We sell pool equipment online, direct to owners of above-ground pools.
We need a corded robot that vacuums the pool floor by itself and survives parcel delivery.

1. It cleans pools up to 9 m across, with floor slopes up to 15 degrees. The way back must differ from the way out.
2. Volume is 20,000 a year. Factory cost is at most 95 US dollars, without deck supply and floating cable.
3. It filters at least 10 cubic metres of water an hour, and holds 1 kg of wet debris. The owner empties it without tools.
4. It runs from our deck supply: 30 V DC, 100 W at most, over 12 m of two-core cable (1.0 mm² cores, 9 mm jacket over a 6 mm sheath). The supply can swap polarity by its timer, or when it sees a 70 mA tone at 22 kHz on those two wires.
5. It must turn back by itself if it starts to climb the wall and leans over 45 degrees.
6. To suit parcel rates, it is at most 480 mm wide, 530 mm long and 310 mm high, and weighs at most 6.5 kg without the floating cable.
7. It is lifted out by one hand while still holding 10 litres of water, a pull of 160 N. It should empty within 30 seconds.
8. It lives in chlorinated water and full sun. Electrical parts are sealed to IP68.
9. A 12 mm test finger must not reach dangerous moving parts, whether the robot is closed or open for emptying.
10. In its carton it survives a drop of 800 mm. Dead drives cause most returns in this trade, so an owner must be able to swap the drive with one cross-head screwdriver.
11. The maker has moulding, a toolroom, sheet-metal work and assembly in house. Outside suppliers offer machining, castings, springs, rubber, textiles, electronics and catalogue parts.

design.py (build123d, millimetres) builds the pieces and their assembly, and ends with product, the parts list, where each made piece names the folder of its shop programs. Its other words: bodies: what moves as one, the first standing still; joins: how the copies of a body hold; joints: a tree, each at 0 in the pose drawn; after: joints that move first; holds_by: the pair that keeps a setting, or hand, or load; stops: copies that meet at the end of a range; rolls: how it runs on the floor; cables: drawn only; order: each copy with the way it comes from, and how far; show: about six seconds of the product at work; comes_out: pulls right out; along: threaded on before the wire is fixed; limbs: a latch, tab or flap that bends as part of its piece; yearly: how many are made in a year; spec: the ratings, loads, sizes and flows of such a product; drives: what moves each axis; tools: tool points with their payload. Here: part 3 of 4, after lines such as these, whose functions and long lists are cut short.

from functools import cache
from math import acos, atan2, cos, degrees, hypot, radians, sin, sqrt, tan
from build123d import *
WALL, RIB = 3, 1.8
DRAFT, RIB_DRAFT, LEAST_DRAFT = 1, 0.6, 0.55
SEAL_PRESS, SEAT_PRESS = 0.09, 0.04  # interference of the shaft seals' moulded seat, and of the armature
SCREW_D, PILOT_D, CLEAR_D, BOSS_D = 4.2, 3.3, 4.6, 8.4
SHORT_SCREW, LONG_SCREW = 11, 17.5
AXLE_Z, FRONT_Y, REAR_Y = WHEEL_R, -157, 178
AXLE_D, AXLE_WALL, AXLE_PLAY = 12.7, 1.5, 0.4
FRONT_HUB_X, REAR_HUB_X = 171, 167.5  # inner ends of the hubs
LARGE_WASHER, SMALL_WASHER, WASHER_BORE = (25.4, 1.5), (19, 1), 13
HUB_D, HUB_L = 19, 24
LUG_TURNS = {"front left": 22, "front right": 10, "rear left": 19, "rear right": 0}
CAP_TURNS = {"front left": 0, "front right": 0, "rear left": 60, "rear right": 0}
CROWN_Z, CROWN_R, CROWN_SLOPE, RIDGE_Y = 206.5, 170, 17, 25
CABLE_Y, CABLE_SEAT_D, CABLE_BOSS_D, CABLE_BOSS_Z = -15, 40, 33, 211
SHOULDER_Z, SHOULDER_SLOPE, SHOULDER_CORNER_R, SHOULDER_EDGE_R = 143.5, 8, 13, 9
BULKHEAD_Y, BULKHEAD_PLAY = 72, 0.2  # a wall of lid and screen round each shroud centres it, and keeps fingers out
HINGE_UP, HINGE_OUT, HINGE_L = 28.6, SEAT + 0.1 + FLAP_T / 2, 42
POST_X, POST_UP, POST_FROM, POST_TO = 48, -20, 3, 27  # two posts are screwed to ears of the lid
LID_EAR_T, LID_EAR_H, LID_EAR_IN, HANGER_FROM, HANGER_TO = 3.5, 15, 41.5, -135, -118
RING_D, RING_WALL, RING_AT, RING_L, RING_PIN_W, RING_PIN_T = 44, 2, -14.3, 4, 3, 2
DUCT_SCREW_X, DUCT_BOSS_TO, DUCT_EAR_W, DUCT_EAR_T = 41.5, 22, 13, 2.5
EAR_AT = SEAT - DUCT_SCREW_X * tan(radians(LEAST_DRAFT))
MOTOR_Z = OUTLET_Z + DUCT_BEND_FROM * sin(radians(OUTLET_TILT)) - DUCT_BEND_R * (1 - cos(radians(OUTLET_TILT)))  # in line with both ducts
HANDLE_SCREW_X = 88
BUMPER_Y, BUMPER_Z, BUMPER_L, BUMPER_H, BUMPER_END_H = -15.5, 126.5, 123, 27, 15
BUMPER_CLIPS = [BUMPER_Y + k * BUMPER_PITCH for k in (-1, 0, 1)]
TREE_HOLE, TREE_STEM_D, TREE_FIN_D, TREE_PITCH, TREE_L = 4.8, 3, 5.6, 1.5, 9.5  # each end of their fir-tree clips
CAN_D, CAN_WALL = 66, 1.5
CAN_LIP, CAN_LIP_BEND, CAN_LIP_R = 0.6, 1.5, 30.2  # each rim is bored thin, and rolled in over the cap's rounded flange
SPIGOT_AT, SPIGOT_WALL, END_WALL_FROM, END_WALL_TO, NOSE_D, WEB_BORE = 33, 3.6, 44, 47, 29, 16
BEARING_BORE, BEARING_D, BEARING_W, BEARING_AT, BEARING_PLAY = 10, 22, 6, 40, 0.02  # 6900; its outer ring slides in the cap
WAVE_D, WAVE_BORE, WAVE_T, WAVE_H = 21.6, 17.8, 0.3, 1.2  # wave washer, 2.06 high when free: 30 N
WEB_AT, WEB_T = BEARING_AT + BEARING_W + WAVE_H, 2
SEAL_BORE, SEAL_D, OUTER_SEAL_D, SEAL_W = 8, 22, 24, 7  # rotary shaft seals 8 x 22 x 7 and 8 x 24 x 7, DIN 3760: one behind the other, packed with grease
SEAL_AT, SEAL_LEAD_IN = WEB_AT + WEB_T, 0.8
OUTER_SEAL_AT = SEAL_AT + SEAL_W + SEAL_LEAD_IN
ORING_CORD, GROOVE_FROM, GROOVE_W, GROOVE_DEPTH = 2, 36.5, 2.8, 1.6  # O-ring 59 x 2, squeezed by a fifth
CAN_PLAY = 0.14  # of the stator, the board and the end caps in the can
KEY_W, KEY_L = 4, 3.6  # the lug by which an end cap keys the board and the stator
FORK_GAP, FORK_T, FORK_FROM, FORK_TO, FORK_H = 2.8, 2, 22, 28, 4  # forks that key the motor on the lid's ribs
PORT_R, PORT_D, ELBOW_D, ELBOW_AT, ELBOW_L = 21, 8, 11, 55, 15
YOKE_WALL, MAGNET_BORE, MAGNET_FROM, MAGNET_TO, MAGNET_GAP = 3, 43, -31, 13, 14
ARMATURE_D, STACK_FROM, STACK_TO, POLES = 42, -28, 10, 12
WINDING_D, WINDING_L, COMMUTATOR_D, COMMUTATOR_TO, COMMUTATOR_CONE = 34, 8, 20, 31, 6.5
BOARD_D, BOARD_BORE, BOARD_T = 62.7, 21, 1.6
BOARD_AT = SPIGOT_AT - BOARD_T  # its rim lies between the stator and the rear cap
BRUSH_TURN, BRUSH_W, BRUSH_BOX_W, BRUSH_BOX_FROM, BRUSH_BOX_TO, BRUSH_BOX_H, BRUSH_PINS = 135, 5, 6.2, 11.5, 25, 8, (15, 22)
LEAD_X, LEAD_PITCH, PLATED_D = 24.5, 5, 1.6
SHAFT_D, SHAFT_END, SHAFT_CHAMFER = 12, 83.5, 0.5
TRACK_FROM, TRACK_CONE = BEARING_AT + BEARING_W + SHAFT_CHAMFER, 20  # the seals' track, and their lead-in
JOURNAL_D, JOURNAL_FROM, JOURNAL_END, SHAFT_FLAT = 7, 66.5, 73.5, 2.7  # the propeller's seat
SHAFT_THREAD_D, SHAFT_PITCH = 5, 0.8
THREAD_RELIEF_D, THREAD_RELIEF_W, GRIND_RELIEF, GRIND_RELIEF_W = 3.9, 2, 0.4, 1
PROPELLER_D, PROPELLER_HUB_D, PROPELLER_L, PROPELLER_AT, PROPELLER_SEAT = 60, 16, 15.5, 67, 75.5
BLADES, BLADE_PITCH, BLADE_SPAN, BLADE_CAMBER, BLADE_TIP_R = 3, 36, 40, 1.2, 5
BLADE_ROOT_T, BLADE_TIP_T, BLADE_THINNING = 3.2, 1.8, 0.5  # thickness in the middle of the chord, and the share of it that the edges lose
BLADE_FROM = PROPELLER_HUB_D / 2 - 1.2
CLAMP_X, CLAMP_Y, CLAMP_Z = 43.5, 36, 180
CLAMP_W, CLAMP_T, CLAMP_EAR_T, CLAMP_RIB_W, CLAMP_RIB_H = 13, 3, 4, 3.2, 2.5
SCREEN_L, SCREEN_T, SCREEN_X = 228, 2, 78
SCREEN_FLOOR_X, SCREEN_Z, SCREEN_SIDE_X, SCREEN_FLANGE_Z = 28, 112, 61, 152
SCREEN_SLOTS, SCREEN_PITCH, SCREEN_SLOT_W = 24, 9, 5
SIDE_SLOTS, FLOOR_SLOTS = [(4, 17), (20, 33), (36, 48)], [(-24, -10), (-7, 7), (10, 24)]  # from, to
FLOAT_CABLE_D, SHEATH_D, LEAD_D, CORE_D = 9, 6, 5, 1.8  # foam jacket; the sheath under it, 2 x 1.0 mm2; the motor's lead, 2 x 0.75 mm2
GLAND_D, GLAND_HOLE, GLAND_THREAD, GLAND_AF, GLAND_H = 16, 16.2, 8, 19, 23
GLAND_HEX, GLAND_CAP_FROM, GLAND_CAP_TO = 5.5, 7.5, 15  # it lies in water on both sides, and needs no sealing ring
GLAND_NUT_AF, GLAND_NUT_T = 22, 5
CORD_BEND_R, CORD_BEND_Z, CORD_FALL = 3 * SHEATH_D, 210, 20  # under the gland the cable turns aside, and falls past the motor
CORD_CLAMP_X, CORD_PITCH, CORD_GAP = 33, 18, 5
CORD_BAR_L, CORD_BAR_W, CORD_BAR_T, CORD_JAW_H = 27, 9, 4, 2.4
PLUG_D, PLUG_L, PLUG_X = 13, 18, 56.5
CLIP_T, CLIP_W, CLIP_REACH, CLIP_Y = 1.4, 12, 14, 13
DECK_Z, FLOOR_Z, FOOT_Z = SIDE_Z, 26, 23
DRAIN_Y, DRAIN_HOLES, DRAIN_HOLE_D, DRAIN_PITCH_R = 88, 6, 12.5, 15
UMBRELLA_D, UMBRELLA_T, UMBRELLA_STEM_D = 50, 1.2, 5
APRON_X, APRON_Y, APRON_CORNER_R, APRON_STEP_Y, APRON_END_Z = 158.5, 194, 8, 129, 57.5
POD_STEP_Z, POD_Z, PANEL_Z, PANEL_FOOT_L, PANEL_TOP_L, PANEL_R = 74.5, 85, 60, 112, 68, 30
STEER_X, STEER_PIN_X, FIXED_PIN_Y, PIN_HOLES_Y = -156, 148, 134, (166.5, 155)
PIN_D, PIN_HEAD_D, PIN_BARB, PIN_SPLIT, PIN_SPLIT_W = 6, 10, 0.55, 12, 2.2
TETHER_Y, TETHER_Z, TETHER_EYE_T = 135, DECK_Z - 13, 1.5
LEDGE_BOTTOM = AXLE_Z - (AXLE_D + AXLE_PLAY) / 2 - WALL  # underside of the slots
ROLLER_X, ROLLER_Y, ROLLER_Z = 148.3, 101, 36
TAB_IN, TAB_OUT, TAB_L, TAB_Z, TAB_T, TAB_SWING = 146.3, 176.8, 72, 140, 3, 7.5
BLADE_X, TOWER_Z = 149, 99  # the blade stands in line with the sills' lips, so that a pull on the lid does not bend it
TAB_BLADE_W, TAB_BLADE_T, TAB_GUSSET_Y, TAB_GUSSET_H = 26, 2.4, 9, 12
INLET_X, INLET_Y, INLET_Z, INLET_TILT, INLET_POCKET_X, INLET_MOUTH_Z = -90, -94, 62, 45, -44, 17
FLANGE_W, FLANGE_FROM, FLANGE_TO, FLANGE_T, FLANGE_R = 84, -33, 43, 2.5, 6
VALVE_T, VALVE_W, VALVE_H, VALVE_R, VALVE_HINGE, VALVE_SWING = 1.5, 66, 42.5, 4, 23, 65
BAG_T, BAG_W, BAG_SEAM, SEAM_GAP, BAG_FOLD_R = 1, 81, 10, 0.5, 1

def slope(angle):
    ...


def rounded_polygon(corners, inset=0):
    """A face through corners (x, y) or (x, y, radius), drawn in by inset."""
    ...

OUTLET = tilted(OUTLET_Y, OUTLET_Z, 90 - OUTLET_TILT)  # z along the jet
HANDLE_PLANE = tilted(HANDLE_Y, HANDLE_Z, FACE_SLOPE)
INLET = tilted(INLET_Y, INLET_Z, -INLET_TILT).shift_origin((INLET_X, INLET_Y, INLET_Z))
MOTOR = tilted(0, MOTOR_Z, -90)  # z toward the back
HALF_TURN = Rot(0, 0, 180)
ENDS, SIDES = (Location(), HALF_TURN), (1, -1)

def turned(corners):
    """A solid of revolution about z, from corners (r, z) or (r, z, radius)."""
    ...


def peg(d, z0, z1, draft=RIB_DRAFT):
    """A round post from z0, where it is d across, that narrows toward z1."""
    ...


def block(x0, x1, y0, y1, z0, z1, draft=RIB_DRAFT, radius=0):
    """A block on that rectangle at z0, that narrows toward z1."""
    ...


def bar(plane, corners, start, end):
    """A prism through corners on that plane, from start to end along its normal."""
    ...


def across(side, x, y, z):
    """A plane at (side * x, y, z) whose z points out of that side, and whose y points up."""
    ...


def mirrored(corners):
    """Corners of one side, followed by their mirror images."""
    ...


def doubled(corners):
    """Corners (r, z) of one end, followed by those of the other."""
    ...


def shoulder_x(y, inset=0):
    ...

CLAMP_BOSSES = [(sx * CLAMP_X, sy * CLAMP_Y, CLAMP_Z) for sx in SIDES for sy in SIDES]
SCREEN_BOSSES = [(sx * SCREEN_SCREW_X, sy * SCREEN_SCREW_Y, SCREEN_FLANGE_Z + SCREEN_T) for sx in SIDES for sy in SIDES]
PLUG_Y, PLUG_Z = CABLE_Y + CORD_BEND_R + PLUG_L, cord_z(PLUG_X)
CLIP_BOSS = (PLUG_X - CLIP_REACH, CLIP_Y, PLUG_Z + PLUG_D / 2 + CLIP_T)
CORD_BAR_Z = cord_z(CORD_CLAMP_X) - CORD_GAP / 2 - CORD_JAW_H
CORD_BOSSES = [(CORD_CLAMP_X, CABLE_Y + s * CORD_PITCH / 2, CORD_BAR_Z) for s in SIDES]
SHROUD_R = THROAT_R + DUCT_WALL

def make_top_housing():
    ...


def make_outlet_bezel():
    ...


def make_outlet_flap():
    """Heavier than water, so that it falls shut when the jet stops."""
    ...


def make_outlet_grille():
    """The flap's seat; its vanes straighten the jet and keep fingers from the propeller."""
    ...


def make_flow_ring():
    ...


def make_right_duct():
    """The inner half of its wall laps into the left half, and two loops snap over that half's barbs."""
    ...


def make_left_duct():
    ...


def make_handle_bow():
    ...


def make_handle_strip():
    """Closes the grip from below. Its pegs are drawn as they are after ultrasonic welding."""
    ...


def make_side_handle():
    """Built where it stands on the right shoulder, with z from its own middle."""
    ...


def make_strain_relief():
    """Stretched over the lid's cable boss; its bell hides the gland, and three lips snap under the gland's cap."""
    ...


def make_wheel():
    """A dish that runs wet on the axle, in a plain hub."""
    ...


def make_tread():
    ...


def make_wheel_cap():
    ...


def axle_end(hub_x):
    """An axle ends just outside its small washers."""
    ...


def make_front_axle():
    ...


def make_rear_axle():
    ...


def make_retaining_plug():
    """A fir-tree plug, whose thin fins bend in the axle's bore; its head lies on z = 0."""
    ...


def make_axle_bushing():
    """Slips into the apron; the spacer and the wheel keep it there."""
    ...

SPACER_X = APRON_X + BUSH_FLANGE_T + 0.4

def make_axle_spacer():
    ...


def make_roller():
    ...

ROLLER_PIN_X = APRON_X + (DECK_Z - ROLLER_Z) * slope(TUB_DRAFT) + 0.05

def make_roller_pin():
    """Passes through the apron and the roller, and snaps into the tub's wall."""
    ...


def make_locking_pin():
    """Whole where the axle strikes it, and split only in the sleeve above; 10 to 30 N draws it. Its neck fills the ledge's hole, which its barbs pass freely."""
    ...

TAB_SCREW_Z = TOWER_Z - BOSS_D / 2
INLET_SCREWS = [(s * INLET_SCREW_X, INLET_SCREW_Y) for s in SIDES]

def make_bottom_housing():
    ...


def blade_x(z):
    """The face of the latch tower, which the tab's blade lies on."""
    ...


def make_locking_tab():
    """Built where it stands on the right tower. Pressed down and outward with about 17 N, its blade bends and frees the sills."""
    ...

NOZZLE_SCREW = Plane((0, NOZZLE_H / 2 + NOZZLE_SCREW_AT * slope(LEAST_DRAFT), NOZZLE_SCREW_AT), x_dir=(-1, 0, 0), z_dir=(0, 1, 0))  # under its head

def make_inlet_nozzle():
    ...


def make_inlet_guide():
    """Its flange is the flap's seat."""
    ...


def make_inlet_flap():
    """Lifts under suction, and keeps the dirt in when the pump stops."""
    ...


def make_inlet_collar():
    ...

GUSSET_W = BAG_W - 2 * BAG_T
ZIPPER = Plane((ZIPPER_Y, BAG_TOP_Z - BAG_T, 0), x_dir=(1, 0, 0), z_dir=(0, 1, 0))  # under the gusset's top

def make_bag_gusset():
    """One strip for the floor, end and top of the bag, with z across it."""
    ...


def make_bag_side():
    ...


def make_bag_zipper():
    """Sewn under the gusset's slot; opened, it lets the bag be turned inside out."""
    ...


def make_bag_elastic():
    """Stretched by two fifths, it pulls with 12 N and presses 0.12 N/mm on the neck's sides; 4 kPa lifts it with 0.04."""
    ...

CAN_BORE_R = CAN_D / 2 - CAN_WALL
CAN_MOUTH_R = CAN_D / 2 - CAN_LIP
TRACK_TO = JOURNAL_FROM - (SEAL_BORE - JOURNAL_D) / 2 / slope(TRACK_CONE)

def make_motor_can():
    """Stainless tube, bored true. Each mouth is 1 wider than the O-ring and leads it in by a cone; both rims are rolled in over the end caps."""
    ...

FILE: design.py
def make_motor_end_cap():
    """One cap serves both ends: the rear one clamps the board and carries the lead, the front one a test plug."""
    r, floor, bore, nose = CAN_BORE_R - CAN_PLAY / 2, CAN_BORE_R - GROOVE_DEPTH, CAN_BORE_R - SPIGOT_WALL, NOSE_D / 2
    seat, flange, tip = (BEARING_D + BEARING_PLAY) / 2, CAN_MOUTH_R - 0.05, OUTER_SEAL_AT + SEAL_W + SEAL_LEAD_IN
    spigot = [(bore + 0.2, SPIGOT_AT), (r - 0.6, SPIGOT_AT), (r, SPIGOT_AT + 1.2)]
    groove = [(r, GROOVE_FROM), (floor, GROOVE_FROM), (floor, GROOVE_FROM + GROOVE_W), (r, GROOVE_FROM + GROOVE_W)]
    outer_face = [(r, END_WALL_FROM), (flange, END_WALL_FROM), (flange - 0.05, END_WALL_TO, CAN_LIP_BEND), (nose, END_WALL_TO, 0.8), (nose - 0.3, tip, 0.8)]
    seal_seats = [
        corner for d, z in ((OUTER_SEAL_D, OUTER_SEAL_AT), (SEAL_D, SEAL_AT))
        for corner in ((d / 2 + 0.3, z + SEAL_W + SEAL_LEAD_IN), ((d - SEAL_PRESS) / 2, z + SEAL_W), ((d - SEAL_PRESS) / 2 - SEAL_W * slope(LEAST_DRAFT), z))
    ]
    bearing_seat = [(WEB_BORE / 2, SEAL_AT), (WEB_BORE / 2, WEB_AT), (seat, WEB_AT), (seat, BEARING_AT), (BEARING_D / 2 + 0.5, BEARING_AT - 0.5)]
    inner_face = [(nose - 0.2, BEARING_AT - 0.5), (nose, END_WALL_FROM, 0.8), (bore, END_WALL_FROM, 1)]
    with BuildPart() as cap:
        add(turned([*spigot, *groove, *outer_face, *seal_seats, *bearing_seat, *inner_face]))
        # the stator's torque goes through a lug into the cap, and through a fork into the lid
        add(block(-KEY_W / 2, KEY_W / 2, CAN_BORE_R - YOKE_WALL, r - 0.8, SPIGOT_AT + 0.5, SPIGOT_AT - KEY_L))
        for sx in SIDES:
            add([block(sx * FORK_GAP / 2, sx * (FORK_GAP / 2 + FORK_T), sy * FORK_FROM, sy * FORK_TO, END_WALL_TO - 1, END_WALL_TO + FORK_H) for sy in SIDES])
        with Locations((PORT_R, 0, END_WALL_TO)):
            Cylinder(PORT_D / 2, 2 * WALL + 0.2, mode=Mode.SUBTRACT)
    return cap.part


def make_motor_shaft():
    """Its seal tracks are ground, and hard chromed against the grit."""
    thread, journal, track, seat, c = SHAFT_THREAD_D / 2, JOURNAL_D / 2, SEAL_BORE / 2, BEARING_BORE / 2, SHAFT_CHAMFER
    thread_from = JOURNAL_END + THREAD_RELIEF_W

    def relief(r, shoulder):
        return [(r, shoulder + GRIND_RELIEF_W), (r - GRIND_RELIEF / 2, shoulder + GRIND_RELIEF_W), (r - GRIND_RELIEF / 2, shoulder)]

    half = [
        (0, SHAFT_END), (thread - c, SHAFT_END), (thread, SHAFT_END - c), (thread, thread_from),
        (THREAD_RELIEF_D / 2, thread_from), (THREAD_RELIEF_D / 2, JOURNAL_END),
        (journal - 0.2, JOURNAL_END), (journal, JOURNAL_END - 0.2), (journal, JOURNAL_FROM),
        (track, TRACK_TO), *relief(track, TRACK_FROM),
        (seat - c, TRACK_FROM), (seat, TRACK_FROM - c), *relief(seat, BEARING_AT),
        (SHAFT_D / 2 - c / 2, BEARING_AT), (SHAFT_D / 2, BEARING_AT - c / 2),
    ]
    with BuildPart() as shaft:
        add(turned(doubled(half)))
        add([block(SHAFT_FLAT, SHAFT_D, -SHAFT_D, SHAFT_D, s * JOURNAL_FROM, s * SHAFT_END, 0) for s in SIDES], mode=Mode.SUBTRACT)
    return shaft.part


def helicoid(section, span):
    """A sector of the propeller's screw surface, hollow toward the outlet; section(turn) gives the corners (r, z) about it."""
    with BuildPart() as sector:
        for k in range(-3, 4):
            turn = span * k / 6
            rise = BLADE_PITCH * turn / 360 + BLADE_CAMBER * (2 * turn / BLADE_SPAN) ** 2
            with BuildSketch(Plane.XZ.rotated((0, 0, turn))):
                with Locations((0, PROPELLER_L / 2 + rise)):
                    Polygon(*section(turn), align=None)
        loft()
    return sector.part


def blade_section(turn):
    """It thins from the root to the tip, and from the middle of the chord to both edges."""
    half, outer = (1 - BLADE_THINNING * (2 * turn / BLADE_SPAN) ** 2) / 2, PROPELLER_D / 2 + 1
    return [(BLADE_FROM, -half * BLADE_ROOT_T), (outer, -half * BLADE_TIP_T), (outer, half * BLADE_TIP_T), (BLADE_FROM, half * BLADE_ROOT_T)]


def blade_outline():
    r, half = PROPELLER_D / 2, BLADE_SPAN / 2
    with BuildSketch() as outline:
        Circle(r)
        add(rounded_polygon([(0, 0), *[(2 * r * cos(radians(a)), 2 * r * sin(radians(a))) for a in (-half, half)]]), mode=Mode.INTERSECT)
        fillet(outline.vertices().filter_by(lambda v: v.X > 1 and abs(v.Y) > 1), BLADE_TIP_R)
    return outline.face()


def make_propeller():
    """Right-handed at both ends of the shaft: one blows its flap open while the other draws its flap shut."""
    hub, eye, seat = PROPELLER_HUB_D / 2, SHAFT_THREAD_D / 2 + 0.1, PROPELLER_SEAT - PROPELLER_AT
    with BuildPart() as blade:
        add(helicoid(blade_section, BLADE_SPAN + 6))
        extrude(blade_outline(), 2 * PROPELLER_L, both=True, mode=Mode.INTERSECT)
    with BuildPart() as propeller:
        add(turned([(eye, 0), (hub - 0.15, 0), (hub, PROPELLER_L / 2), (hub - 0.15, PROPELLER_L), (hub - 1.4, PROPELLER_L), (hub - 1.5, seat), (eye, seat)]))
        with PolarLocations(0, BLADES):
            add(blade.part)
        with BuildSketch():  # D-shaped bore; the nut clamps its floor against the shaft's shoulder
            Circle(JOURNAL_D / 2 + 0.08)
            with Locations((SHAFT_FLAT + 0.08, 0)):
                Rectangle(SHAFT_D, SHAFT_D, align=(Align.MIN, Align.CENTER), mode=Mode.SUBTRACT)
        extrude(amount=JOURNAL_END - PROPELLER_AT, mode=Mode.SUBTRACT)
    return propeller.part


def strap(radius):
    """A U round the motor's axis that opens upward."""
    lean = (CLAMP_Z - MOTOR_Z + 5) * slope(DRAFT)
    with BuildPart() as body:
        with BuildSketch(Plane.XZ):
            with BuildLine():
                ThreePointArc((-radius, 0), (0, -radius), (radius, 0))
                Polyline((radius, 0), (radius + lean, CLAMP_Z - MOTOR_Z + 5), (-radius - lean, CLAMP_Z - MOTOR_Z + 5), (-radius, 0))
            make_face()
        extrude(amount=60, both=True)
    return body.part


def make_motor_clamp():
    """z from the motor's axis."""
    r, top = CAN_D / 2 - 0.03, CLAMP_Z - MOTOR_Z
    with BuildPart() as clamp:
        add(strap(r + CLAMP_T))
        add(block(-60, 60, -CLAMP_W / 2, CLAMP_W / 2, top, -50), mode=Mode.INTERSECT)
        add(strap(r + CLAMP_T + CLAMP_RIB_H) & block(-60, 60, -CLAMP_RIB_W / 2, CLAMP_RIB_W / 2, top - 1, -50))  # stiffening rib
        add(block(-CLAMP_X - 5.5, CLAMP_X + 5.5, -CLAMP_W / 2, CLAMP_W / 2, top, top - CLAMP_EAR_T, radius=3))
        add(strap(r), mode=Mode.SUBTRACT)
        add([Pos(s * CLAMP_X, 0) * peg(CLEAR_D, top - CLAMP_EAR_T - 0.1, top + 1) for s in SIDES], mode=Mode.SUBTRACT)
    return clamp.part


SCREEN_SIDE = Vector(SCREEN_SIDE_X - SCREEN_FLOOR_X, SCREEN_FLANGE_Z - SCREEN_Z)


def side_point(along, inward):
    """A point (x, z) of the screen's right side, measured up its slope and in from its outer face."""
    up = SCREEN_SIDE.normalized()
    return SCREEN_FLOOR_X + along * up.X - inward * up.Y, SCREEN_Z + along * up.Y + inward * up.X


def make_motor_screen():
    """A slotted trough that keeps the bags off the motor; with the lid's ribs, its two bulkheads shut the propellers in."""
    knee = SCREEN_T * tan(atan2(SCREEN_SIDE.Y, SCREEN_SIDE.X) / 2)
    outer = [(SCREEN_FLOOR_X, SCREEN_Z, 5), (SCREEN_SIDE_X, SCREEN_FLANGE_Z, 2), (SCREEN_X, SCREEN_FLANGE_Z)]
    inner = [(SCREEN_X, SCREEN_FLANGE_Z + SCREEN_T), (SCREEN_SIDE_X - knee, SCREEN_FLANGE_Z + SCREEN_T, 4), (SCREEN_FLOOR_X - knee, SCREEN_Z + SCREEN_T, 3)]
    places = [(k - (SCREEN_SLOTS - 1) / 2) * SCREEN_PITCH for k in range(SCREEN_SLOTS)]
    top, t = SCREEN_FLANGE_Z + SCREEN_T, SCREEN_T / 2
    with BuildPart() as bulkheads:
        add([block(-SCREEN_X, SCREEN_X, s * BULKHEAD_Y - t, s * BULKHEAD_Y + t, SCREEN_Z, top) for s in SIDES])
        add(bar(Plane.XZ, mirrored([(SCREEN_FLOOR_X - knee / 2, SCREEN_Z + t, 4), (SCREEN_SIDE_X + knee, top)]), -SCREEN_L, SCREEN_L), mode=Mode.INTERSECT)
        add(MOTOR * peg(2 * (SHROUD_R + 2 * BULKHEAD_PLAY), -SCREEN_L, SCREEN_L, 0), mode=Mode.SUBTRACT)
    with BuildPart() as screen:
        add([bar(Plane.XZ, mirrored([*outer, *inner]), -SCREEN_L / 2, SCREEN_L / 2), bulkheads.part])
        slots = [[side_point(a, -1), side_point(b, -1), side_point(b, SCREEN_T + 1), side_point(a, SCREEN_T + 1)] for a, b in SIDE_SLOTS]
        slots += [[(-x, z) for x, z in slot] for slot in slots]
        slots += [[(a, SCREEN_Z - 1), (b, SCREEN_Z - 1), (b, SCREEN_Z + SCREEN_T + 1), (a, SCREEN_Z + SCREEN_T + 1)] for a, b in FLOOR_SLOTS]
        row = [bar(Plane.XZ, slot, -SCREEN_SLOT_W / 2, SCREEN_SLOT_W / 2) for slot in slots]
        add([Pos(0, y) * slot for slot in row for y in places], mode=Mode.SUBTRACT)
        with Locations(*SCREEN_BOSSES):
            Cylinder(CLEAR_D / 2, 3 * SCREEN_T, mode=Mode.SUBTRACT)
    return screen.part


def board_plan():
    with BuildSketch() as plan:
        Circle(BOARD_D / 2)
        Circle(BOARD_BORE / 2, mode=Mode.SUBTRACT)
        with Locations((0, CAN_BORE_R)):  # notch for the end cap's lug
            RectangleRounded(KEY_W + 0.3, 2 * YOKE_WALL + 1, 0.8, mode=Mode.SUBTRACT)
    return plan.face()


def make_motor_board():
    """Brush card, suppressor and tilt sender in one."""
    with BuildPart() as board:
        with BuildSketch():
            add(board_plan())
            with Locations(*[Rot(0, 0, BRUSH_TURN) * Pos(s * r, 0) for s in SIDES for r in BRUSH_PINS], *[Pos(LEAD_X, s * LEAD_PITCH / 2) for s in SIDES]):
                Circle(PLATED_D / 2, mode=Mode.SUBTRACT)
        extrude(amount=BOARD_T)
    return board.part


# Bought parts


def ring(bore, outside, z0, z1):
    with BuildPart() as body:
        add(turned([(bore / 2, z0), (outside / 2, z0), (outside / 2, z1), (bore / 2, z1)]))
    return body.part


def hexagon(across_flats, z0, z1):
    with BuildPart() as body:
        with BuildSketch(Plane.XY.offset(z0)):
            RegularPolygon(across_flats / 2, 6, major_radius=False)
        extrude(amount=z1 - z0)
    return body.part


def pan_screw(d, length, head_d, head_h, point):
    head = [(0, head_h), (0.33 * head_d, head_h), (head_d / 2, 0.55 * head_h), (head_d / 2, 0)]
    shank = [(d / 2, 0), (d / 2, point - length), (d / 2 - point / 2, -length), (0, -length)]
    with BuildPart() as screw:
        add(turned([*head, *shank]))
        with Locations((0, 0, head_h)), PolarLocations(0, 2, 0, 180):  # cross recess
            Box(0.55 * head_d, 0.2 * d, head_h, mode=Mode.SUBTRACT)
    return screw.part


def make_short_screw():
    return pan_screw(SCREW_D, SHORT_SCREW, 8, 3.4, 3.4)


def make_long_screw():
    return pan_screw(SCREW_D, LONG_SCREW, 8, 3.4, 3.4)


def make_plastic_screw():
    return pan_screw(PIN_D, 25, 12, 4.6, 0.6)


def make_acorn_nut():
    with BuildPart() as nut:
        add([hexagon(10, 0, 4.8), turned([(0, 4), (4.75, 4), (4.75, 12, 4.6), (0, 12)])])
        add(peg(PIN_D, 0, 7.2, 0), mode=Mode.SUBTRACT)
    return nut.part


def make_propeller_nut():
    with BuildPart() as nut:
        add([hexagon(8, 0, 4.7), peg(7.5, 4, 6.2, 12)])
        add(peg(SHAFT_THREAD_D, 0, 7, 0), mode=Mode.SUBTRACT)
    return nut.part


def make_propeller_washer():
    return ring(5.3, 10, 0, 1)


def make_large_washer():
    return ring(WASHER_BORE, LARGE_WASHER[0], 0, LARGE_WASHER[1])


def make_small_washer():
    return ring(WASHER_BORE, SMALL_WASHER[0], 0, SMALL_WASHER[1])


def make_tether_eye():
    return ring(CLEAR_D, 9, 0, TETHER_EYE_T)


def make_bearing_inner_ring():
    return ring(BEARING_BORE, 13.8, 0, BEARING_W)


def make_bearing_outer_ring():
    return ring(14, BEARING_D, 0, BEARING_W)


def make_wave_washer():
    """Three waves, at their working height."""
    wave, turns = (WAVE_H - WAVE_T) / 2, [radians(10 * k) for k in range(36)]
    rims = [Edge.make_spline([(d / 2 * cos(a), d / 2 * sin(a), wave + wave * cos(3 * a)) for a in turns], periodic=True) for d in (WAVE_BORE, WAVE_D)]
    with BuildPart() as washer:
        extrude(Face.make_surface_from_curves(*rims), WAVE_T, (0, 0, 1))
    return washer.part

def make_side_handle_clip():
    """A fir tree at each end: one is pushed to the floor of the handle's boss, the other snaps through the shoulder."""
    stem, r = TREE_STEM_D / 2, TREE_FIN_D / 2
    fins = [(radius, z + TREE_PITCH * k) for k in range(5) for radius, z in ((stem, 2), (r, 1.7), (r, 2), (stem, 2.8))]
    with BuildPart() as clip:
        add(turned(doubled([*fins, (stem - 0.5, TREE_L), (0, TREE_L)])))
    return clip.part


def make_drain_valve():
    """Its stem is pulled through the floor, which lies on z = 0, and draws its rim 0.2 into it."""
    stem, r = UMBRELLA_STEM_D / 2, UMBRELLA_D / 2
    bulb = [(stem, WALL), (stem + 1, WALL), (stem + 1, WALL + 1), (stem - 1, WALL + 4), (0, WALL + 4)]
    with BuildPart() as valve:
        add(turned([(0, -1 - UMBRELLA_T), (2 * stem, -1 - UMBRELLA_T), (r, -0.7), (r, 0.2), (r - 2, 0.2), (2 * stem, -1), (stem, -1), *bulb]))
    return valve.part


def lip_seal(d):
    """Double lip; its spring side, at z = SEAL_W, faces the water."""
    r, out = SEAL_BORE / 2, d / 2
    with BuildPart() as seal:
        case = [(out - 0.4, 0), (out, 0.7), (out, SEAL_W), (out - 1.7, SEAL_W), (out - 2, 2)]
        lips = [(r + 2, 2), (r + 2.8, 4.4), (r + 2.4, 6.6), (r + 1.6, 6.6), (r, 5), (r + 1.2, 1.8), (r, 0.8), (r, 0.3), (r + 1.5, 0)]
        add(turned([*case, *lips]))
    return seal.part


def make_shaft_seal():
    return lip_seal(SEAL_D)


def make_outer_seal():
    return lip_seal(OUTER_SEAL_D)


def make_o_ring():
    with BuildPart() as o_ring:
        Torus(CAN_BORE_R - GROOVE_DEPTH + ORING_CORD / 2 - 0.2, ORING_CORD / 2)
    return o_ring.part


def make_stator():
    """Steel yoke with two ferrite magnets."""
    yoke = 2 * (CAN_BORE_R - YOKE_WALL)
    with BuildPart() as stator:
        add(ring(MAGNET_BORE, yoke + 1, MAGNET_FROM, MAGNET_TO))
        Box(CAN_D, MAGNET_GAP, 2 * SPIGOT_AT, rotation=(0, 0, BRUSH_TURN + 90), mode=Mode.SUBTRACT)
        add(ring(yoke, 2 * CAN_BORE_R - CAN_PLAY, -SPIGOT_AT, BOARD_AT))
        chamfer(stator.edges().filter_by(GeomType.CIRCLE).group_by(SortBy.RADIUS)[-1], 0.5)
        with Locations(*[(0, s * CAN_BORE_R, s * SPIGOT_AT) for s in SIDES]):  # notches for the end caps' lugs
            Box(KEY_W + 0.3, 2 * YOKE_WALL + 1, 2 * KEY_L + 0.4, mode=Mode.SUBTRACT)
    return stator.part


def make_armature():
    """Slotted stack, end windings, and a commutator whose nose cone spreads the brushes. On the shaft it is skimmed and balanced."""
    bore, winding = (SHAFT_D - SEAT_PRESS) / 2, WINDING_D / 2
    with BuildPart() as armature:
        add(ring(2 * bore, ARMATURE_D, STACK_FROM, STACK_TO))
        with PolarLocations(ARMATURE_D / 2, POLES):
            Box(5, 2, 4 * SPIGOT_AT, mode=Mode.SUBTRACT)
        start, end, bars, nose = STACK_FROM - WINDING_L, STACK_TO + WINDING_L, COMMUTATOR_D / 2, COMMUTATOR_TO + COMMUTATOR_CONE
        add(turned([(bore, start), (winding, start, 5), (winding, end, 5), (bars, end), (bars, COMMUTATOR_TO), (bore + 0.3, nose), (bore, nose)]))
    return armature.part


def make_brush():
    """Brass box with its carbon, soldered under the board; the carbon bears on the commutator."""
    with BuildPart() as brush:
        add(block(BRUSH_BOX_FROM, BRUSH_BOX_TO, -BRUSH_BOX_W / 2, BRUSH_BOX_W / 2, BOARD_AT, BOARD_AT - BRUSH_BOX_H, 0))
        add(block(COMMUTATOR_D / 2 - 1, BRUSH_BOX_FROM + 1, -BRUSH_W / 2, BRUSH_W / 2, BOARD_AT - 1.2, BOARD_AT - 7.4, 0))
        add([Pos(r, 0) * peg(PLATED_D - 0.3, BOARD_AT, BOARD_AT + BOARD_T + 1, 0) for r in BRUSH_PINS])
        Cylinder(COMMUTATOR_D / 2, 4 * SPIGOT_AT, mode=Mode.SUBTRACT)
    return brush.part


def port_stem():
    """A barbed stem and its flange, either side of the end cap's wall; the stem is 1 larger than its hole, and seals in it."""
    r, inner, outer = (PORT_D + 1) / 2, END_WALL_FROM, END_WALL_TO
    barb = [(0, inner - 2.5), (r - 1, inner - 2.5), (r + 0.3, inner), (r, inner)]
    return turned([*barb, (r, outer), (ELBOW_D / 2, outer), (ELBOW_D / 2, outer + 2), (0, outer + 2)])


def make_test_plug():
    with BuildPart() as plug:
        add(port_stem())
    return plug.part


def make_lead_elbow():
    """Rubber elbow that is moulded tight round the motor's lead; it is drawn with an open bore."""
    with BuildPart() as elbow:
        add(port_stem())
        add(turned([(0, END_WALL_TO + 1), (ELBOW_D / 2 - 0.5, END_WALL_TO + 1), (ELBOW_D / 2 - 0.5, ELBOW_AT + 5, 4), (0, ELBOW_AT + 5)]))
        add(Pos(0, 0, ELBOW_AT) * Rot(0, 90, 0) * peg(9, 0, ELBOW_L, 3))
        add([peg(LEAD_D + 0.4, 0, ELBOW_AT + LEAD_D / 2, 0), Pos(0, 0, ELBOW_AT) * Rot(0, 90, 0) * peg(LEAD_D, 0, ELBOW_L, 0)], mode=Mode.SUBTRACT)
    return elbow.part


def make_motor_socket():
    """Watertight two-pole socket with a keyway; it mates at z = 0."""
    with BuildPart() as socket:
        add(turned([(0, 0), (PLUG_D / 2, 0), (PLUG_D / 2, PLUG_L - 5), (4, PLUG_L), (0, PLUG_L)]))
        add([peg(8.6, 0, 7, 0), block(0, 5.3, -1, 1, 0, 7, 0)], mode=Mode.SUBTRACT)
    return socket.part


def make_cable_plug():
    with BuildPart() as plug:
        add(turned([(0, 6.8), (4.3, 6.8), (4.3, 0), (PLUG_D / 2, 0), (PLUG_D / 2, 4 - PLUG_L), (4, -PLUG_L), (0, -PLUG_L)]))
        add(block(0, 5.1, -0.9, 0.9, 0, 6.8, 0))
    return plug.part


def make_plug_clip():
    """Lies under its boss, round the plug's axis y."""
    r = PLUG_D / 2
    with BuildPart() as clip:
        Cylinder(r + CLIP_T, CLIP_W, rotation=(90, 0, 0))
        add(block(0, CLIP_REACH + 6, -CLIP_W / 2, CLIP_W / 2, r + CLIP_T, r - CLIP_T, 0))
        Cylinder(r, CLIP_W, rotation=(90, 0, 0), mode=Mode.SUBTRACT)
        with Locations((CLIP_REACH, 0)):
            Cylinder(2.65, 4 * r, mode=Mode.SUBTRACT)
    return clip.part


def make_cord_clamp():
    """A bar that two screws draw against the lid's bosses; its jaw bites the cable's sheath."""
    with BuildPart() as clamp:
        with BuildSketch():
            SlotOverall(CORD_BAR_L, CORD_BAR_W, rotation=90)
            with Locations(*[(0, s * CORD_PITCH / 2) for s in SIDES]):
                Circle(CLEAR_D / 2, mode=Mode.SUBTRACT)
        extrude(amount=-CORD_BAR_T)
        jaw = (CORD_PITCH - BOSS_D) / 2 - 0.4
        add(block(-1.5, 1.5, -jaw, jaw, 0, CORD_JAW_H, 15))
    return clamp.part


def make_cable_gland():
    with BuildPart() as gland:
        add([peg(GLAND_D, 0, -GLAND_THREAD, 0), hexagon(GLAND_AF, 0, GLAND_HEX), hexagon(GLAND_AF, GLAND_CAP_FROM, GLAND_CAP_TO)])
        add(turned([(0, 0), (9, 0), (9, GLAND_CAP_TO + 1), (6.2, GLAND_H), (0, GLAND_H)]))
        add([peg(FLOAT_CABLE_D, 0, GLAND_H, 0), peg(10.8, GLAND_HEX, -GLAND_THREAD, 0)], mode=Mode.SUBTRACT)
    return gland.part


def make_gland_nut():
    with BuildPart() as nut:
        add(hexagon(GLAND_NUT_AF, -GLAND_NUT_T, 0))
        add(peg(GLAND_D, 0, -GLAND_NUT_T, 0), mode=Mode.SUBTRACT)
    return nut.part


# Places
FLIP = Rot(180, 0, 0)
OUTLETS = [turn * OUTLET.location for turn in ENDS]
INLETS = [turn * INLET.location for turn in ENDS]
BAGS = [turn * Plane.YZ.offset(INLET_X).location for turn in ENDS]
MOTOR_ENDS = [MOTOR.location, MOTOR.location * FLIP]  # rear, front
WHEELS = {  # side, inner end of the hub, axle
    "front right": (1, FRONT_HUB_X, FRONT_Y),
    "front left": (-1, FRONT_HUB_X, FRONT_Y),
    "rear right": (1, REAR_HUB_X, REAR_Y),
    "rear left": (-1, REAR_HUB_X, REAR_Y),
}
HUBS = [across(side, x, y, AXLE_Z).location * Rot(0, 0, 90 + side * (90 - LUG_TURNS[name]) + CAP_TURNS[name]) for name, (side, x, y) in WHEELS.items()]
ELBOW = MOTOR.location * Pos(PORT_R, 0) * Rot(0, 0, -degrees(atan2(PLUG_Z - MOTOR_Z, PLUG_X - PORT_R)))  # it points at the socket
ROLLERS = [(s, sy * ROLLER_Y) for sy in (-1, 1) for s in SIDES]
PIN_AT = Vector(-STEER_PIN_X, PIN_HOLES_Y[0], LEDGE_BOTTOM - 0.05)
FIXED_PIN = Vector(STEER_PIN_X - STEER_X, REAR_Y - FIXED_PIN_Y)
STEER_ANGLE = round(degrees(acos((AXLE_D + PIN_D) / 2 / FIXED_PIN.length) - atan2(FIXED_PIN.X, FIXED_PIN.Y)), 2)

SHORT_SCREWS = {
    "duct": [at * Pos(s * DUCT_SCREW_X, 0, EAR_AT - DUCT_EAR_T) * FLIP for at in OUTLETS for s in SIDES],
    "tab": [across(s, blade_x(POD_Z) + TAB_BLADE_T + 0.11, 0, TAB_SCREW_Z).location for s in SIDES],
    "tether": [Pos(0, TETHER_Y, TETHER_Z - TETHER_EYE_T) * FLIP],
    "nozzle": [at * NOZZLE_SCREW.location * Pos(0, 0, 0.02) for at in INLETS],
    "clip": [Pos(CLIP_BOSS) * Pos(0, 0, -2 * CLIP_T) * FLIP],
}
LONG_SCREWS = {
    "outlet": [at * Pos(s * POST_X, POST_UP, POST_FROM - LID_EAR_T) * FLIP for at in OUTLETS for s in SIDES],
    "handle": [HANDLE_PLANE.location * Pos(s * HANDLE_SCREW_X, 0, -WALL) * FLIP for s in SIDES],
    "clamp": [Pos(x, y, z - CLAMP_EAR_T) * FLIP for x, y, z in CLAMP_BOSSES],
    "screen": [Pos(x, y, z - SCREEN_T) * FLIP for x, y, z in SCREEN_BOSSES],
    "cord": [Pos(x, y, z - CORD_BAR_T) * FLIP for x, y, z in CORD_BOSSES],
    "inlet": [at * Pos(x, y, -WALL) * FLIP for at in INLETS for x, y in INLET_SCREWS],
}


if __name__ == "__main__":
    bezel, flap, grille = make_outlet_bezel(), make_outlet_flap(), make_outlet_grille()
    flow_ring, right_duct, left_duct = make_flow_ring(), make_right_duct(), make_left_duct()
    side_handle, tab = make_side_handle(), make_locking_tab()
    clamp, end_cap, propeller = make_motor_clamp(), make_motor_end_cap(), make_propeller()
    wheel, tread, cap = make_wheel(), make_tread(), make_wheel_cap()
    plug, bushing, spacer = make_retaining_plug(), make_axle_bushing(), make_axle_spacer()
    nozzle, guide, valve, inlet_collar = make_inlet_nozzle(), make_inlet_guide(), make_inlet_flap(), make_inlet_collar()
    gusset, bag_side, elastic = make_bag_gusset(), make_bag_side(), make_bag_elastic()
    roller, roller_pin = make_roller(), make_roller_pin()
    short_screw, long_screw = make_short_screw(), make_long_screw()
    assembly = Compound(children=[
        Location() * make_bottom_housing(),  # Bottom housing-1
        Location() * make_top_housing(),  # Top housing-1
        *[at * bezel for at in OUTLETS],  # Outlet bezel
        *[at * Pos(0, 0, HINGE_OUT) * flap for at in OUTLETS],  # Outlet flap
        *[at * grille for at in OUTLETS],  # Outlet grille
        *[at * Pos(0, 0, RING_AT) * flow_ring for at in OUTLETS],  # Flow ring
        *[at * right_duct for at in OUTLETS],  # Right duct half
        *[at * left_duct for at in OUTLETS],  # Left duct half
        HANDLE_PLANE.location * make_handle_bow(),  # Handle bow-1
        HANDLE_PLANE.location * make_handle_strip(),  # Handle strip-1
        *[Location((0, 0, BUMPER_Z), (0, turn, 0)) * side_handle for turn in (0, 180)],  # Side handle
        *[turn * tab for turn in ENDS],  # Locking tab
        Location((0, CABLE_Y, CROWN_Z)) * make_strain_relief(),  # Strain relief-1
        Location((0, CABLE_Y, CABLE_BOSS_Z)) * make_cable_gland(),  # Cable gland-1
        Location((0, CABLE_Y, CABLE_BOSS_Z - WALL)) * make_gland_nut(),  # Gland nut-1
        Location((PLUG_X, PLUG_Y, PLUG_Z), (-90, 0, 0)) * make_cable_plug(),  # Cable plug-1
        Location((PLUG_X, PLUG_Y, PLUG_Z), (-90, 0, 0)) * make_motor_socket(),  # Motor socket-1
        Location((PLUG_X, CLIP_Y, PLUG_Z)) * HALF_TURN * make_plug_clip(),  # Plug clip-1
        Location((CORD_CLAMP_X, CABLE_Y, CORD_BAR_Z)) * make_cord_clamp(),  # Cord clamp-1
        MOTOR.location * make_motor_can(),  # Motor can-1
        MOTOR.location * make_stator(),  # Stator-1
        MOTOR.location * make_armature(),  # Armature-1
        MOTOR.location * make_motor_shaft(),  # Motor shaft-1
        *[at * end_cap for at in MOTOR_ENDS],  # Motor end cap
        *[at * Pos(0, 0, BEARING_AT) * make_bearing_inner_ring() for at in MOTOR_ENDS],  # Bearing inner ring
        *[at * Pos(0, 0, BEARING_AT) * make_bearing_outer_ring() for at in MOTOR_ENDS],  # Bearing outer ring
        *[at * Pos(0, 0, BEARING_AT + BEARING_W) * make_wave_washer() for at in MOTOR_ENDS],  # Wave washer
        *[at * Pos(0, 0, SEAL_AT) * make_shaft_seal() for at in MOTOR_ENDS],  # Shaft seal
        *[at * Pos(0, 0, OUTER_SEAL_AT) * make_outer_seal() for at in MOTOR_ENDS],  # Outer seal
        *[at * Pos(0, 0, GROOVE_FROM + GROOVE_W / 2) * make_o_ring() for at in MOTOR_ENDS],  # O-ring
        MOTOR.location * Pos(0, 0, BOARD_AT) * make_motor_board(),  # Motor board-1
        *[MOTOR.location * Rot(0, 0, BRUSH_TURN) * turn * make_brush() for turn in ENDS],  # Brush
        ELBOW * make_lead_elbow(),  # Lead elbow-1
        MOTOR_ENDS[1] * Pos(PORT_R, 0) * make_test_plug(),  # Test plug-1
        *[at * Pos(0, 0, PROPELLER_AT) * propeller for at in MOTOR_ENDS],  # Propeller
        *[at * Pos(0, 0, PROPELLER_SEAT) * make_propeller_washer() for at in MOTOR_ENDS],  # Propeller washer
        *[at * Pos(0, 0, PROPELLER_SEAT + 1) * make_propeller_nut() for at in MOTOR_ENDS],  # Propeller nut
        *[Location((0, s * CLAMP_Y, MOTOR_Z)) * clamp for s in SIDES],  # Motor clamp
        Location() * make_motor_screen(),  # Motor screen-1
        *[at * nozzle for at in INLETS],  # Inlet nozzle
        *[at * guide for at in INLETS],  # Inlet guide
        *[at * Pos(0, 0, FLANGE_T) * valve for at in INLETS],  # Inlet flap
        *[at * inlet_collar for at in INLETS],  # Inlet collar
        *[at * gusset for at in BAGS],  # Bag gusset
        *[at * Pos(0, 0, s * (GUSSET_W + BAG_T) / 2 - BAG_T / 2) * bag_side for s in SIDES for at in BAGS],  # Bag side
        *[at * ZIPPER.location * make_bag_zipper() for at in BAGS],  # Bag zipper
        *[at * elastic for at in INLETS],  # Bag elastic
        *[turn * Pos(0, -DRAIN_Y, FLOOR_Z) * make_drain_valve() for turn in ENDS],  # Drain valve
        across(1, 0, FRONT_Y, AXLE_Z).location * make_front_axle(),  # Front axle-1
        across(1, 0, REAR_Y, AXLE_Z).location * make_rear_axle(),  # Rear axle-1
        *[across(s, APRON_X + 0.22, FRONT_Y, AXLE_Z).location * bushing for s in SIDES],  # Axle bushing
        *[across(s, SPACER_X, FRONT_Y, AXLE_Z).location * spacer for s in SIDES],  # Axle spacer
        *[at * Pos(0, 0, -LARGE_WASHER[1] - 0.2) * make_large_washer() for at in HUBS[2:]],  # Large washer
        *[at * wheel for at in HUBS],  # Wheel
        *[at * tread for at in HUBS],  # Tread
        *[at * cap for at in HUBS],  # Wheel cap
        *[at * Pos(0, 0, HUB_L + 0.3) * make_small_washer() for at in HUBS],  # Small washer
        *[at * Pos(0, 0, axle_end(0)) * plug for at in HUBS],  # Retaining plug
        *[across(s, ROLLER_X, y, ROLLER_Z).location * roller for s, y in ROLLERS],  # Roller
        *[across(s, ROLLER_PIN_X, y, ROLLER_Z).location * roller_pin for s, y in ROLLERS],  # Roller pin
        Location(PIN_AT) * FLIP * make_locking_pin(),  # Locking pin-1
        Location((0, TETHER_Y, TETHER_Z - TETHER_EYE_T)) * make_tether_eye(),  # Tether eye-1
        *[Location((s * STEER_PIN_X, FIXED_PIN_Y, DECK_Z)) * make_plastic_screw() for s in SIDES],  # Plastic screw
        *[Location((s * STEER_PIN_X, FIXED_PIN_Y, LEDGE_BOTTOM)) * FLIP * make_acorn_nut() for s in SIDES],  # Acorn nut
        *[at * short_screw for places in SHORT_SCREWS.values() for at in places],  # Short screw
        *[across(s, shoulder_x(y), y, BUMPER_Z).location * make_side_handle_clip() for s in SIDES for y in BUMPER_CLIPS],  # Side handle clip
        *[at * long_screw for places in LONG_SCREWS.values() for at in places],  # Long screw
    ])


def copies(piece, *numbers):
    return [f"{piece}-{n}" for n in numbers or (1, 2)]


def screws(use):
    """The copies of the screws that serve that use."""
    piece, table = ("Short screw", SHORT_SCREWS) if use in SHORT_SCREWS else ("Long screw", LONG_SCREWS)
    uses = [name for name, places in table.items() for _ in places]
    return [f"{piece}-{k + 1}" for k, name in enumerate(uses) if name == use]


def point(place, x=0, y=0, z=0):
    return [round(v, 3) for v in (place * Pos(x, y, z)).position]


def way(place, x=0, y=0, z=1):
    return [round(b - a, 3) for a, b in zip(place.position, (place * Pos(x, y, z)).position)]


def made(name, material, finish, **more):
    return name, {"folder": name.lower().replace(" ", "_"), "material": material, "finish": finish, **more}


def bought(name, sold_as, finish, material=None, grams=None, **more):
    return name, {"bought": sold_as, "finish": finish, **({"material": material, "grams": grams} if material else {}), **more}


def put(names, direction=None, travel=30, **more):
    return {"put": [names] if isinstance(names, str) else names, **({"from": direction, "travel": travel} if direction else {}), **more}


UP, DOWN, FORE, AFT = [0, 0, 1], [0, 0, -1], [0, -1, 0], [0, 1, 0]
WHITE, GREY, BLACK, STAINLESS = "#f4f4f4 plastic", "#a9aaa8 plastic", "#1e1e1e plastic", "stainless steel"
MOTOR_PARTS = "permanent-magnet DC motor parts set, 63 frame, 30 V 100 W 2800 rpm"
CONNECTOR = "two-pole DC power supply plug and socket, 30 V 10 A, keyed, IP68"
GLAND = "nylon M16 cable gland with lock nut, for a 9 mm cable, IP68"


def outlet_steps(n):
    """Built on the bench, mouth down. It goes through the lid's opening a little nose up, slides level over its propeller, and is laid on its land."""
    inward, side = way(OUTLETS[n - 1], z=-1), way(OUTLETS[n - 1], 1, 0, 0)
    duct = [put(f"Left duct half-{n}"), *[put(f"{piece}-{n}", side, 50) for piece in ("Flow ring", "Outlet grille", "Right duct half")]]
    outlet = [
        put(f"Outlet bezel-{n}"), put(f"Outlet flap-{n}", inward, 15),
        {"group": f"duct {n}", "steps": duct}, put(f"@duct {n}", inward, 20),
        put(screws("duct")[2 * n - 2:2 * n], inward, 20),
    ]
    nose_up = {"at": point(ENDS[n - 1], 0, 1 - BULKHEAD_Y, MOTOR_Z + SHROUD_R + 6), "axis": way(ENDS[n - 1], -1, 0, 0), "angle": 3.5}
    return [
        {"group": f"outlet {n}", "steps": outlet},
        put(f"@outlet {n}", turn=nose_up, path=[way(ENDS[n - 1], 0, y, z) for y, z in ((-14, 0), (-95, 70))]),
        put(screws("outlet")[2 * n - 2:2 * n], inward, 25),
    ]


def end_cap_steps(n, outward, inward):
    cap = [
        put(f"Motor end cap-{n}"), put(f"Wave washer-{n}", inward, 25), put(f"O-ring-{n}", inward, 15),
        put("Lead elbow-1" if n == 1 else "Test plug-1", outward, 15),
    ]
    return [{"group": f"end cap {n}", "steps": cap}, put(f"@end cap {n}", outward, 60)]


def motor_steps():
    """The brushes go over the commutator's cone in the open, and each bearing is pressed to its shoulder by its inner ring.
    The can centres the stator, and the caps slide over the bearings. The seals go in last, over a sleeve."""
    ends = ((1, AFT), (2, FORE))
    rotor = [
        put("Motor shaft-1"), put("Armature-1", AFT, 125),
        {"group": "brush card", "steps": [put("Motor board-1"), put(copies("Brush"), FORE, 10)]}, put("@brush card", AFT, 65),
        *[put([f"Bearing inner ring-{n}", f"Bearing outer ring-{n}"], out, 50) for n, out in ends],
    ]
    return [
        put("Motor can-1"), put("Stator-1", AFT, 90),
        {"group": "rotor", "steps": rotor}, put("@rotor", AFT, 140),
        *end_cap_steps(1, AFT, FORE), *end_cap_steps(2, FORE, AFT),
        *[put(f"{seal}-{n}", out, 40) for n, out in ends for seal in ("Shaft seal", "Outer seal")],
        *[put(f"{piece}-{n}", out, 25) for n, out in ends for piece in ("Propeller", "Propeller washer", "Propeller nut")],
    ]


def side_handle_steps(n):
    out, inward = way(ENDS[n - 1], 1, 0, 0), way(ENDS[n - 1], -1, 0, 0)
    clipped = [put(f"Side handle-{n}"), put(copies("Side handle clip", 3 * n - 2, 3 * n - 1, 3 * n), inward, 15)]
    return [{"group": f"side handle {n}", "steps": clipped}, put(f"@side handle {n}", out, 20)]


def inlet_steps(n):
    at = INLETS[n - 1]
    return [
        put(f"Inlet guide-{n}", way(at), 45),
        put(f"Inlet flap-{n}", way(at), 20),
        put(f"Inlet collar-{n}", way(at), 20),
        put(screws("inlet")[2 * n - 2:2 * n], way(at, z=-1), 25),
        put(f"Inlet nozzle-{n}", way(at, z=-1), 35),
        put(screws("nozzle")[n - 1], way(at, y=1, z=0), 20),
    ]


def bag_steps(n):
    at = INLETS[n - 1]
    sewing = [
        put(f"Bag gusset-{n}"), put(f"Bag zipper-{n}", DOWN, 10),
        put(f"Bag side-{n}", way(at, 1, 0, 0), 10), put(f"Bag side-{n + 2}", way(at, -1, 0, 0), 10),
        put(f"Bag elastic-{n}", way(at, z=-1), 15),
    ]
    return [{"group": f"bag {n}", "steps": sewing}, put(f"@bag {n}", way(at), 130)]


def wheel_steps(n):
    out = way(HUBS[n - 1])
    return [
        put(f"Axle spacer-{n}" if n < 3 else f"Large washer-{n - 2}", out, 45),
        {"group": f"wheel {n}", "steps": [put(f"Wheel-{n}"), put(f"Tread-{n}", out, 40)]},
        put(f"@wheel {n}", out, 40),
        put(f"Small washer-{n}", out, 25),
        put(f"Retaining plug-{n}", out, 45),
        put(f"Wheel cap-{n}", out, 30),
    ]


def bending_tab(n, name):
    box = [[TAB_IN - 1, -TAB_L, TOWER_Z + 1], [TAB_OUT + 1, TAB_L, SHOULDER_Z + 5]]
    root, axis = point(ENDS[n - 1], BLADE_X + 1, 0, TOWER_Z + 1), way(ENDS[n - 1], 0, 1, 0)
    return {"name": name, "of": f"Locking tab-{n}", "box": box, "at": root, "axis": axis, "range": [0, TAB_SWING]}


def bending_tongue(n, name):
    box = [[-VALVE_W / 2 - 1, -VALVE_H / 2 - 1, -1], [VALVE_W / 2 + 1, VALVE_HINGE, VALVE_T + 1]]
    root, axis = point(INLETS[n - 1], 0, VALVE_HINGE, FLANGE_T + VALVE_T / 2), way(INLETS[n - 1], -1, 0, 0)
    return {"name": name, "of": f"Inlet flap-{n}", "box": box, "at": root, "axis": axis, "range": [0, VALVE_SWING]}


def hinge(name, on, moves, at, axis, **more):
    return {"name": name, "type": "hinge", "on": on, "moves": moves, "at": at, "axis": axis, **more}


LID_PARTS = [
    *[f"{piece}-1" for piece in ("Top housing", "Handle bow", "Handle strip", "Motor screen")],
    *[f"{piece}-1" for piece in ("Strain relief", "Cable gland", "Gland nut", "Cable plug", "Motor socket", "Plug clip", "Cord clamp")],
    *[f"{piece}-1" for piece in ("Motor can", "Stator", "Motor board", "Lead elbow", "Test plug")],
    *[copy for piece in ("Outlet bezel", "Outlet grille", "Flow ring", "Right duct half", "Left duct half", "Side handle") for copy in copies(piece)],
    *[copy for piece in ("Motor end cap", "Bearing outer ring", "Wave washer", "Shaft seal", "Outer seal", "O-ring", "Brush", "Motor clamp") for copy in copies(piece)],
    *copies("Side handle clip", *range(1, 7)),
    *[copy for use in ("duct", "outlet", "handle", "clamp", "screen", "clip", "cord") for copy in screws(use)],
]
ROLLER_NAMES = [f"{'front' if y < 0 else 'rear'} {'right' if s > 0 else 'left'} roller" for s, y in ROLLERS]
NOZZLES = list(zip((1, 2), ("front nozzle", "rear nozzle"), INLETS, screws("nozzle")))
CORD_RUN = (CORD_BEND_R * (1 - sin(radians(CORD_FALL))), PLUG_X - CORD_BEND_R * cos(radians(CORD_FALL)))  # x of the cable's straight, between its bends
HINGE_PLACES = [at * Pos(0, HINGE_UP, HINGE_OUT) for at in OUTLETS]

product = {
    "name": "Above-ground pool cleaning robot",
    "yearly": 20000,
    "pieces": dict([
        *[made(name, "ASA", WHITE) for name in ("Top housing", "Bottom housing", "Handle bow")],
        *[made(name, "ASA", GREY) for name in ("Outlet bezel", "Outlet grille", "Flow ring", "Right duct half", "Left duct half")],
        *[made(name, "ASA", BLACK) for name in ("Handle strip", "Side handle", "Inlet nozzle", "Inlet guide", "Inlet collar")],
        made("Motor clamp", "PP", BLACK),
        *[made(name, "acetal (POM)", BLACK) for name in ("Outlet flap", "Axle bushing", "Axle spacer", "Roller", "Roller pin", "Locking pin")],
        made("Retaining plug", "acetal (POM)", BLACK, flexible=True),  # only its 0.6 thick fins bend, not its head or stem
        made("Motor screen", "PP", WHITE),
        # the tabs, wheels and caps are of grades that bear sunlight, and are named by their base resin
        made("Locking tab", "acetal (POM)", WHITE),
        made("Wheel", "PP", "#c4c5c3 plastic"),
        made("Wheel cap", "PP", "#b4b5b3 plastic"),
        made("Tread", "TPE", "#2b2b2b rubber"),
        made("Strain relief", "TPE", GREY),
        made("Motor can", "stainless steel 316", STAINLESS, set=True),
        made("Motor shaft", "stainless steel 316", STAINLESS, threads=[
            {"male": True, "d": SHAFT_THREAD_D, "pitch": SHAFT_PITCH, "from": [0, 0, s * SHAFT_END], "to": [0, 0, s * (JOURNAL_END + THREAD_RELIEF_W)]}
            for s in SIDES
        ]),
        made("Motor end cap", "PPS-GF40", BLACK),
        made("Motor board", "FR4", "green"),
        made("Propeller", "PP-GF30", BLACK),
        made("Inlet flap", "rubber EPDM", "black rubber"),
        *[made(name, "felt", "white felt") for name in ("Bag gusset", "Bag side")],  # of polyester, which the word felt does not say
        *[made(name, "stainless steel 316", STAINLESS) for name in ("Front axle", "Rear axle")],
        bought("Stator", MOTOR_PARTS, "zinc steel", "steel", 490),
        bought("Armature", MOTOR_PARTS, "copper", "steel", 470),
        bought("Brush", "carbon brush 5 x 6 with spring, in a brass box for a circuit board, 10 A", "brass", "brass", 3),
        *[bought(name, "BEARING 6900", STAINLESS) for name in ("Bearing inner ring", "Bearing outer ring")],
        bought("Wave washer", "wave spring washer for a 22 mm bearing, 21.6 x 17.8 x 0.3, 30 N", "bright steel", "spring steel", 0.28, flexible=True),
        bought("Shaft seal", "rotary shaft seal 8 x 22 x 7, type AS, nbr, stainless spring", "black rubber", "rubber NBR", 5),
        bought("Outer seal", "rotary shaft seal 8 x 24 x 7, type AS, nbr, stainless spring", "black rubber", "rubber NBR", 5),
        bought("O-ring", "ORING 59x2", "black rubber"),
        bought("Lead elbow", "right-angle cable bushing for an 8 mm hole, moulded on a lead 2 x 0.75 mm2", "black rubber", "rubber EPDM", 3),
        bought("Test plug", "sealing plug for an 8 mm hole", "black rubber", "rubber EPDM", 1),
        bought("Motor socket", CONNECTOR, BLACK, "PA6", 8),
        bought("Cable plug", CONNECTOR, BLACK, "PA6", 8),
        bought("Plug clip", "nylon loop clamp for a 13 mm plug", BLACK, "PA6", 1.4),
        bought("Cord clamp", "nylon cord clamp bar, holes 18 apart, for a 6 mm cord", BLACK, "PA6", 0.9),
        bought("Cable gland", GLAND, GREY, "PA6", 6.4, threads=[{"male": True, "d": GLAND_D, "pitch": 1.5, "from": [0, 0, 0], "to": [0, 0, -GLAND_THREAD]}]),
        bought("Gland nut", GLAND, GREY, "PA6", 1.3, threads=[{"male": False, "d": GLAND_D, "pitch": 1.5, "from": [0, 0, 0], "to": [0, 0, -GLAND_NUT_T]}]),
        bought("Bag elastic", "elastic band 30 x 1, endless, 165 round", "white rubber", "rubber EPDM", 6),  # drawn stretched
        bought("Bag zipper", "nylon coil zipper No. 5, closed ends, 160 long", "white plastic", "PA6", 4, flexible=True),
        bought("Drain valve", "silicone umbrella check valve 50 mm, for a 3 mm wall", "white rubber", "silicone", 2.6),
        bought("Side handle clip", "nylon double fir-tree clip for 4.8 mm holes, 19 long", BLACK, "PA6", 0.25, flexible=True),
        bought("Large washer", "plastic washer 1/2 x 1 x 1/16 in, nylon", WHITE, "PA6", 0.6),
        bought("Small washer", "plastic washer 1/2 x 3/4 x 0.04 in, nylon", WHITE, "PA6", 0.2),
        bought("Tether eye", "nylon cord eye for a No. 8 screw", BLACK, "PA6", 0.1),
        bought("Plastic screw", "ISO7045 M6x25", BLACK, "PA6", 1.3),
        bought("Acorn nut", "DIN1587 M6", BLACK, "PA6", 0.7),  # nylon on nylon, tightened to 0.5 N m
        bought("Propeller nut", "ISO7040 M5", STAINLESS),
        bought("Propeller washer", "ISO7089 M5", STAINLESS),
        bought("Short screw", f"TAPPING {SCREW_D}x{SHORT_SCREW}", STAINLESS),
        bought("Long screw", f"TAPPING {SCREW_D}x{LONG_SCREW}", STAINLESS),
    ]),
    "bodies": {
        "base": ["Bottom housing-1"],
        "lid": LID_PARTS,
        "rotor": ["Motor shaft-1", "Armature-1", *copies("Bearing inner ring"), *copies("Propeller"), *copies("Propeller washer"), *copies("Propeller nut")],
        "front nozzle": ["Inlet nozzle-1"],
        "rear nozzle": ["Inlet nozzle-2"],
        "front flap": ["Outlet flap-1"],
        "rear flap": ["Outlet flap-2"],
        "rear axle": ["Rear axle-1", *copies("Large washer"), *copies("Small washer", 3, 4), *copies("Retaining plug", 3, 4)],
        **{f"{name} wheel": [f"Wheel-{n}", f"Tread-{n}", f"Wheel cap-{n}"] for n, name in enumerate(WHEELS, 1)},
        **{name: [f"Roller-{n}"] for n, name in enumerate(ROLLER_NAMES, 1)},
    },
    "joins": [
        ["Handle strip-1", "Handle bow-1", "weld"],  # ultrasonic
        ["Strain relief-1", "Top housing-1", "press"],
        ["Strain relief-1", "Cable gland-1", "snap"],
        ["Plug clip-1", "Cable plug-1", "clamp"],
        ["Armature-1", "Motor shaft-1", "press"],
        ["Lead elbow-1", "Motor end cap-1", "snap"],
        ["Test plug-1", "Motor end cap-2", "snap"],
        ["Locking pin-1", "Bottom housing-1", "snap"],  # a detent: the hand draws it out after each cycle, and sets it in another hole
        *[[f"{a}-{n}", b.format(n), how] for n in (1, 2) for a, b, how in (
            ("Motor end cap", "Motor can-1", "crimp"),
            ("Bearing inner ring", "Motor shaft-1", "press"),  # a k5 seat, drawn at its nominal size
            ("Shaft seal", "Motor end cap-{}", "press"),
            ("Outer seal", "Motor end cap-{}", "press"),
            ("Brush", "Motor board-1", "solder"),
            ("Right duct half", "Left duct half-{}", "snap"),
            ("Drain valve", "Bottom housing-1", "snap"),
            ("Bag zipper", "Bag gusset-{}", "sew"),
            ("Bag elastic", "Bag gusset-{}", "sew"),
            ("Bag elastic", "Inlet collar-{}", "tie"),  # stretched on behind the lip and slipped off by hand, not knotted
        )],
        *[[f"Bag side-{n + k}", f"{to}-{n}", "sew"] for n in (1, 2) for k in (0, 2) for to in ("Bag gusset", "Bag elastic")],
        *[[f"Side handle clip-{n}", to, how] for n in range(1, 7) for to, how in ((f"Side handle-{(n + 2) // 3}", "press"), ("Top housing-1", "snap"))],
        *[[f"{a}-{n}", b.format(n), how] for n in (1, 2, 3, 4) for a, b, how in (
            ("Tread", "Wheel-{}", "overmould"),
            ("Wheel cap", "Wheel-{}", "snap"),
            ("Roller pin", "Bottom housing-1", "snap"),
            ("Retaining plug", "Front axle-1" if n < 3 else "Rear axle-1", "press"),
        )],
    ],
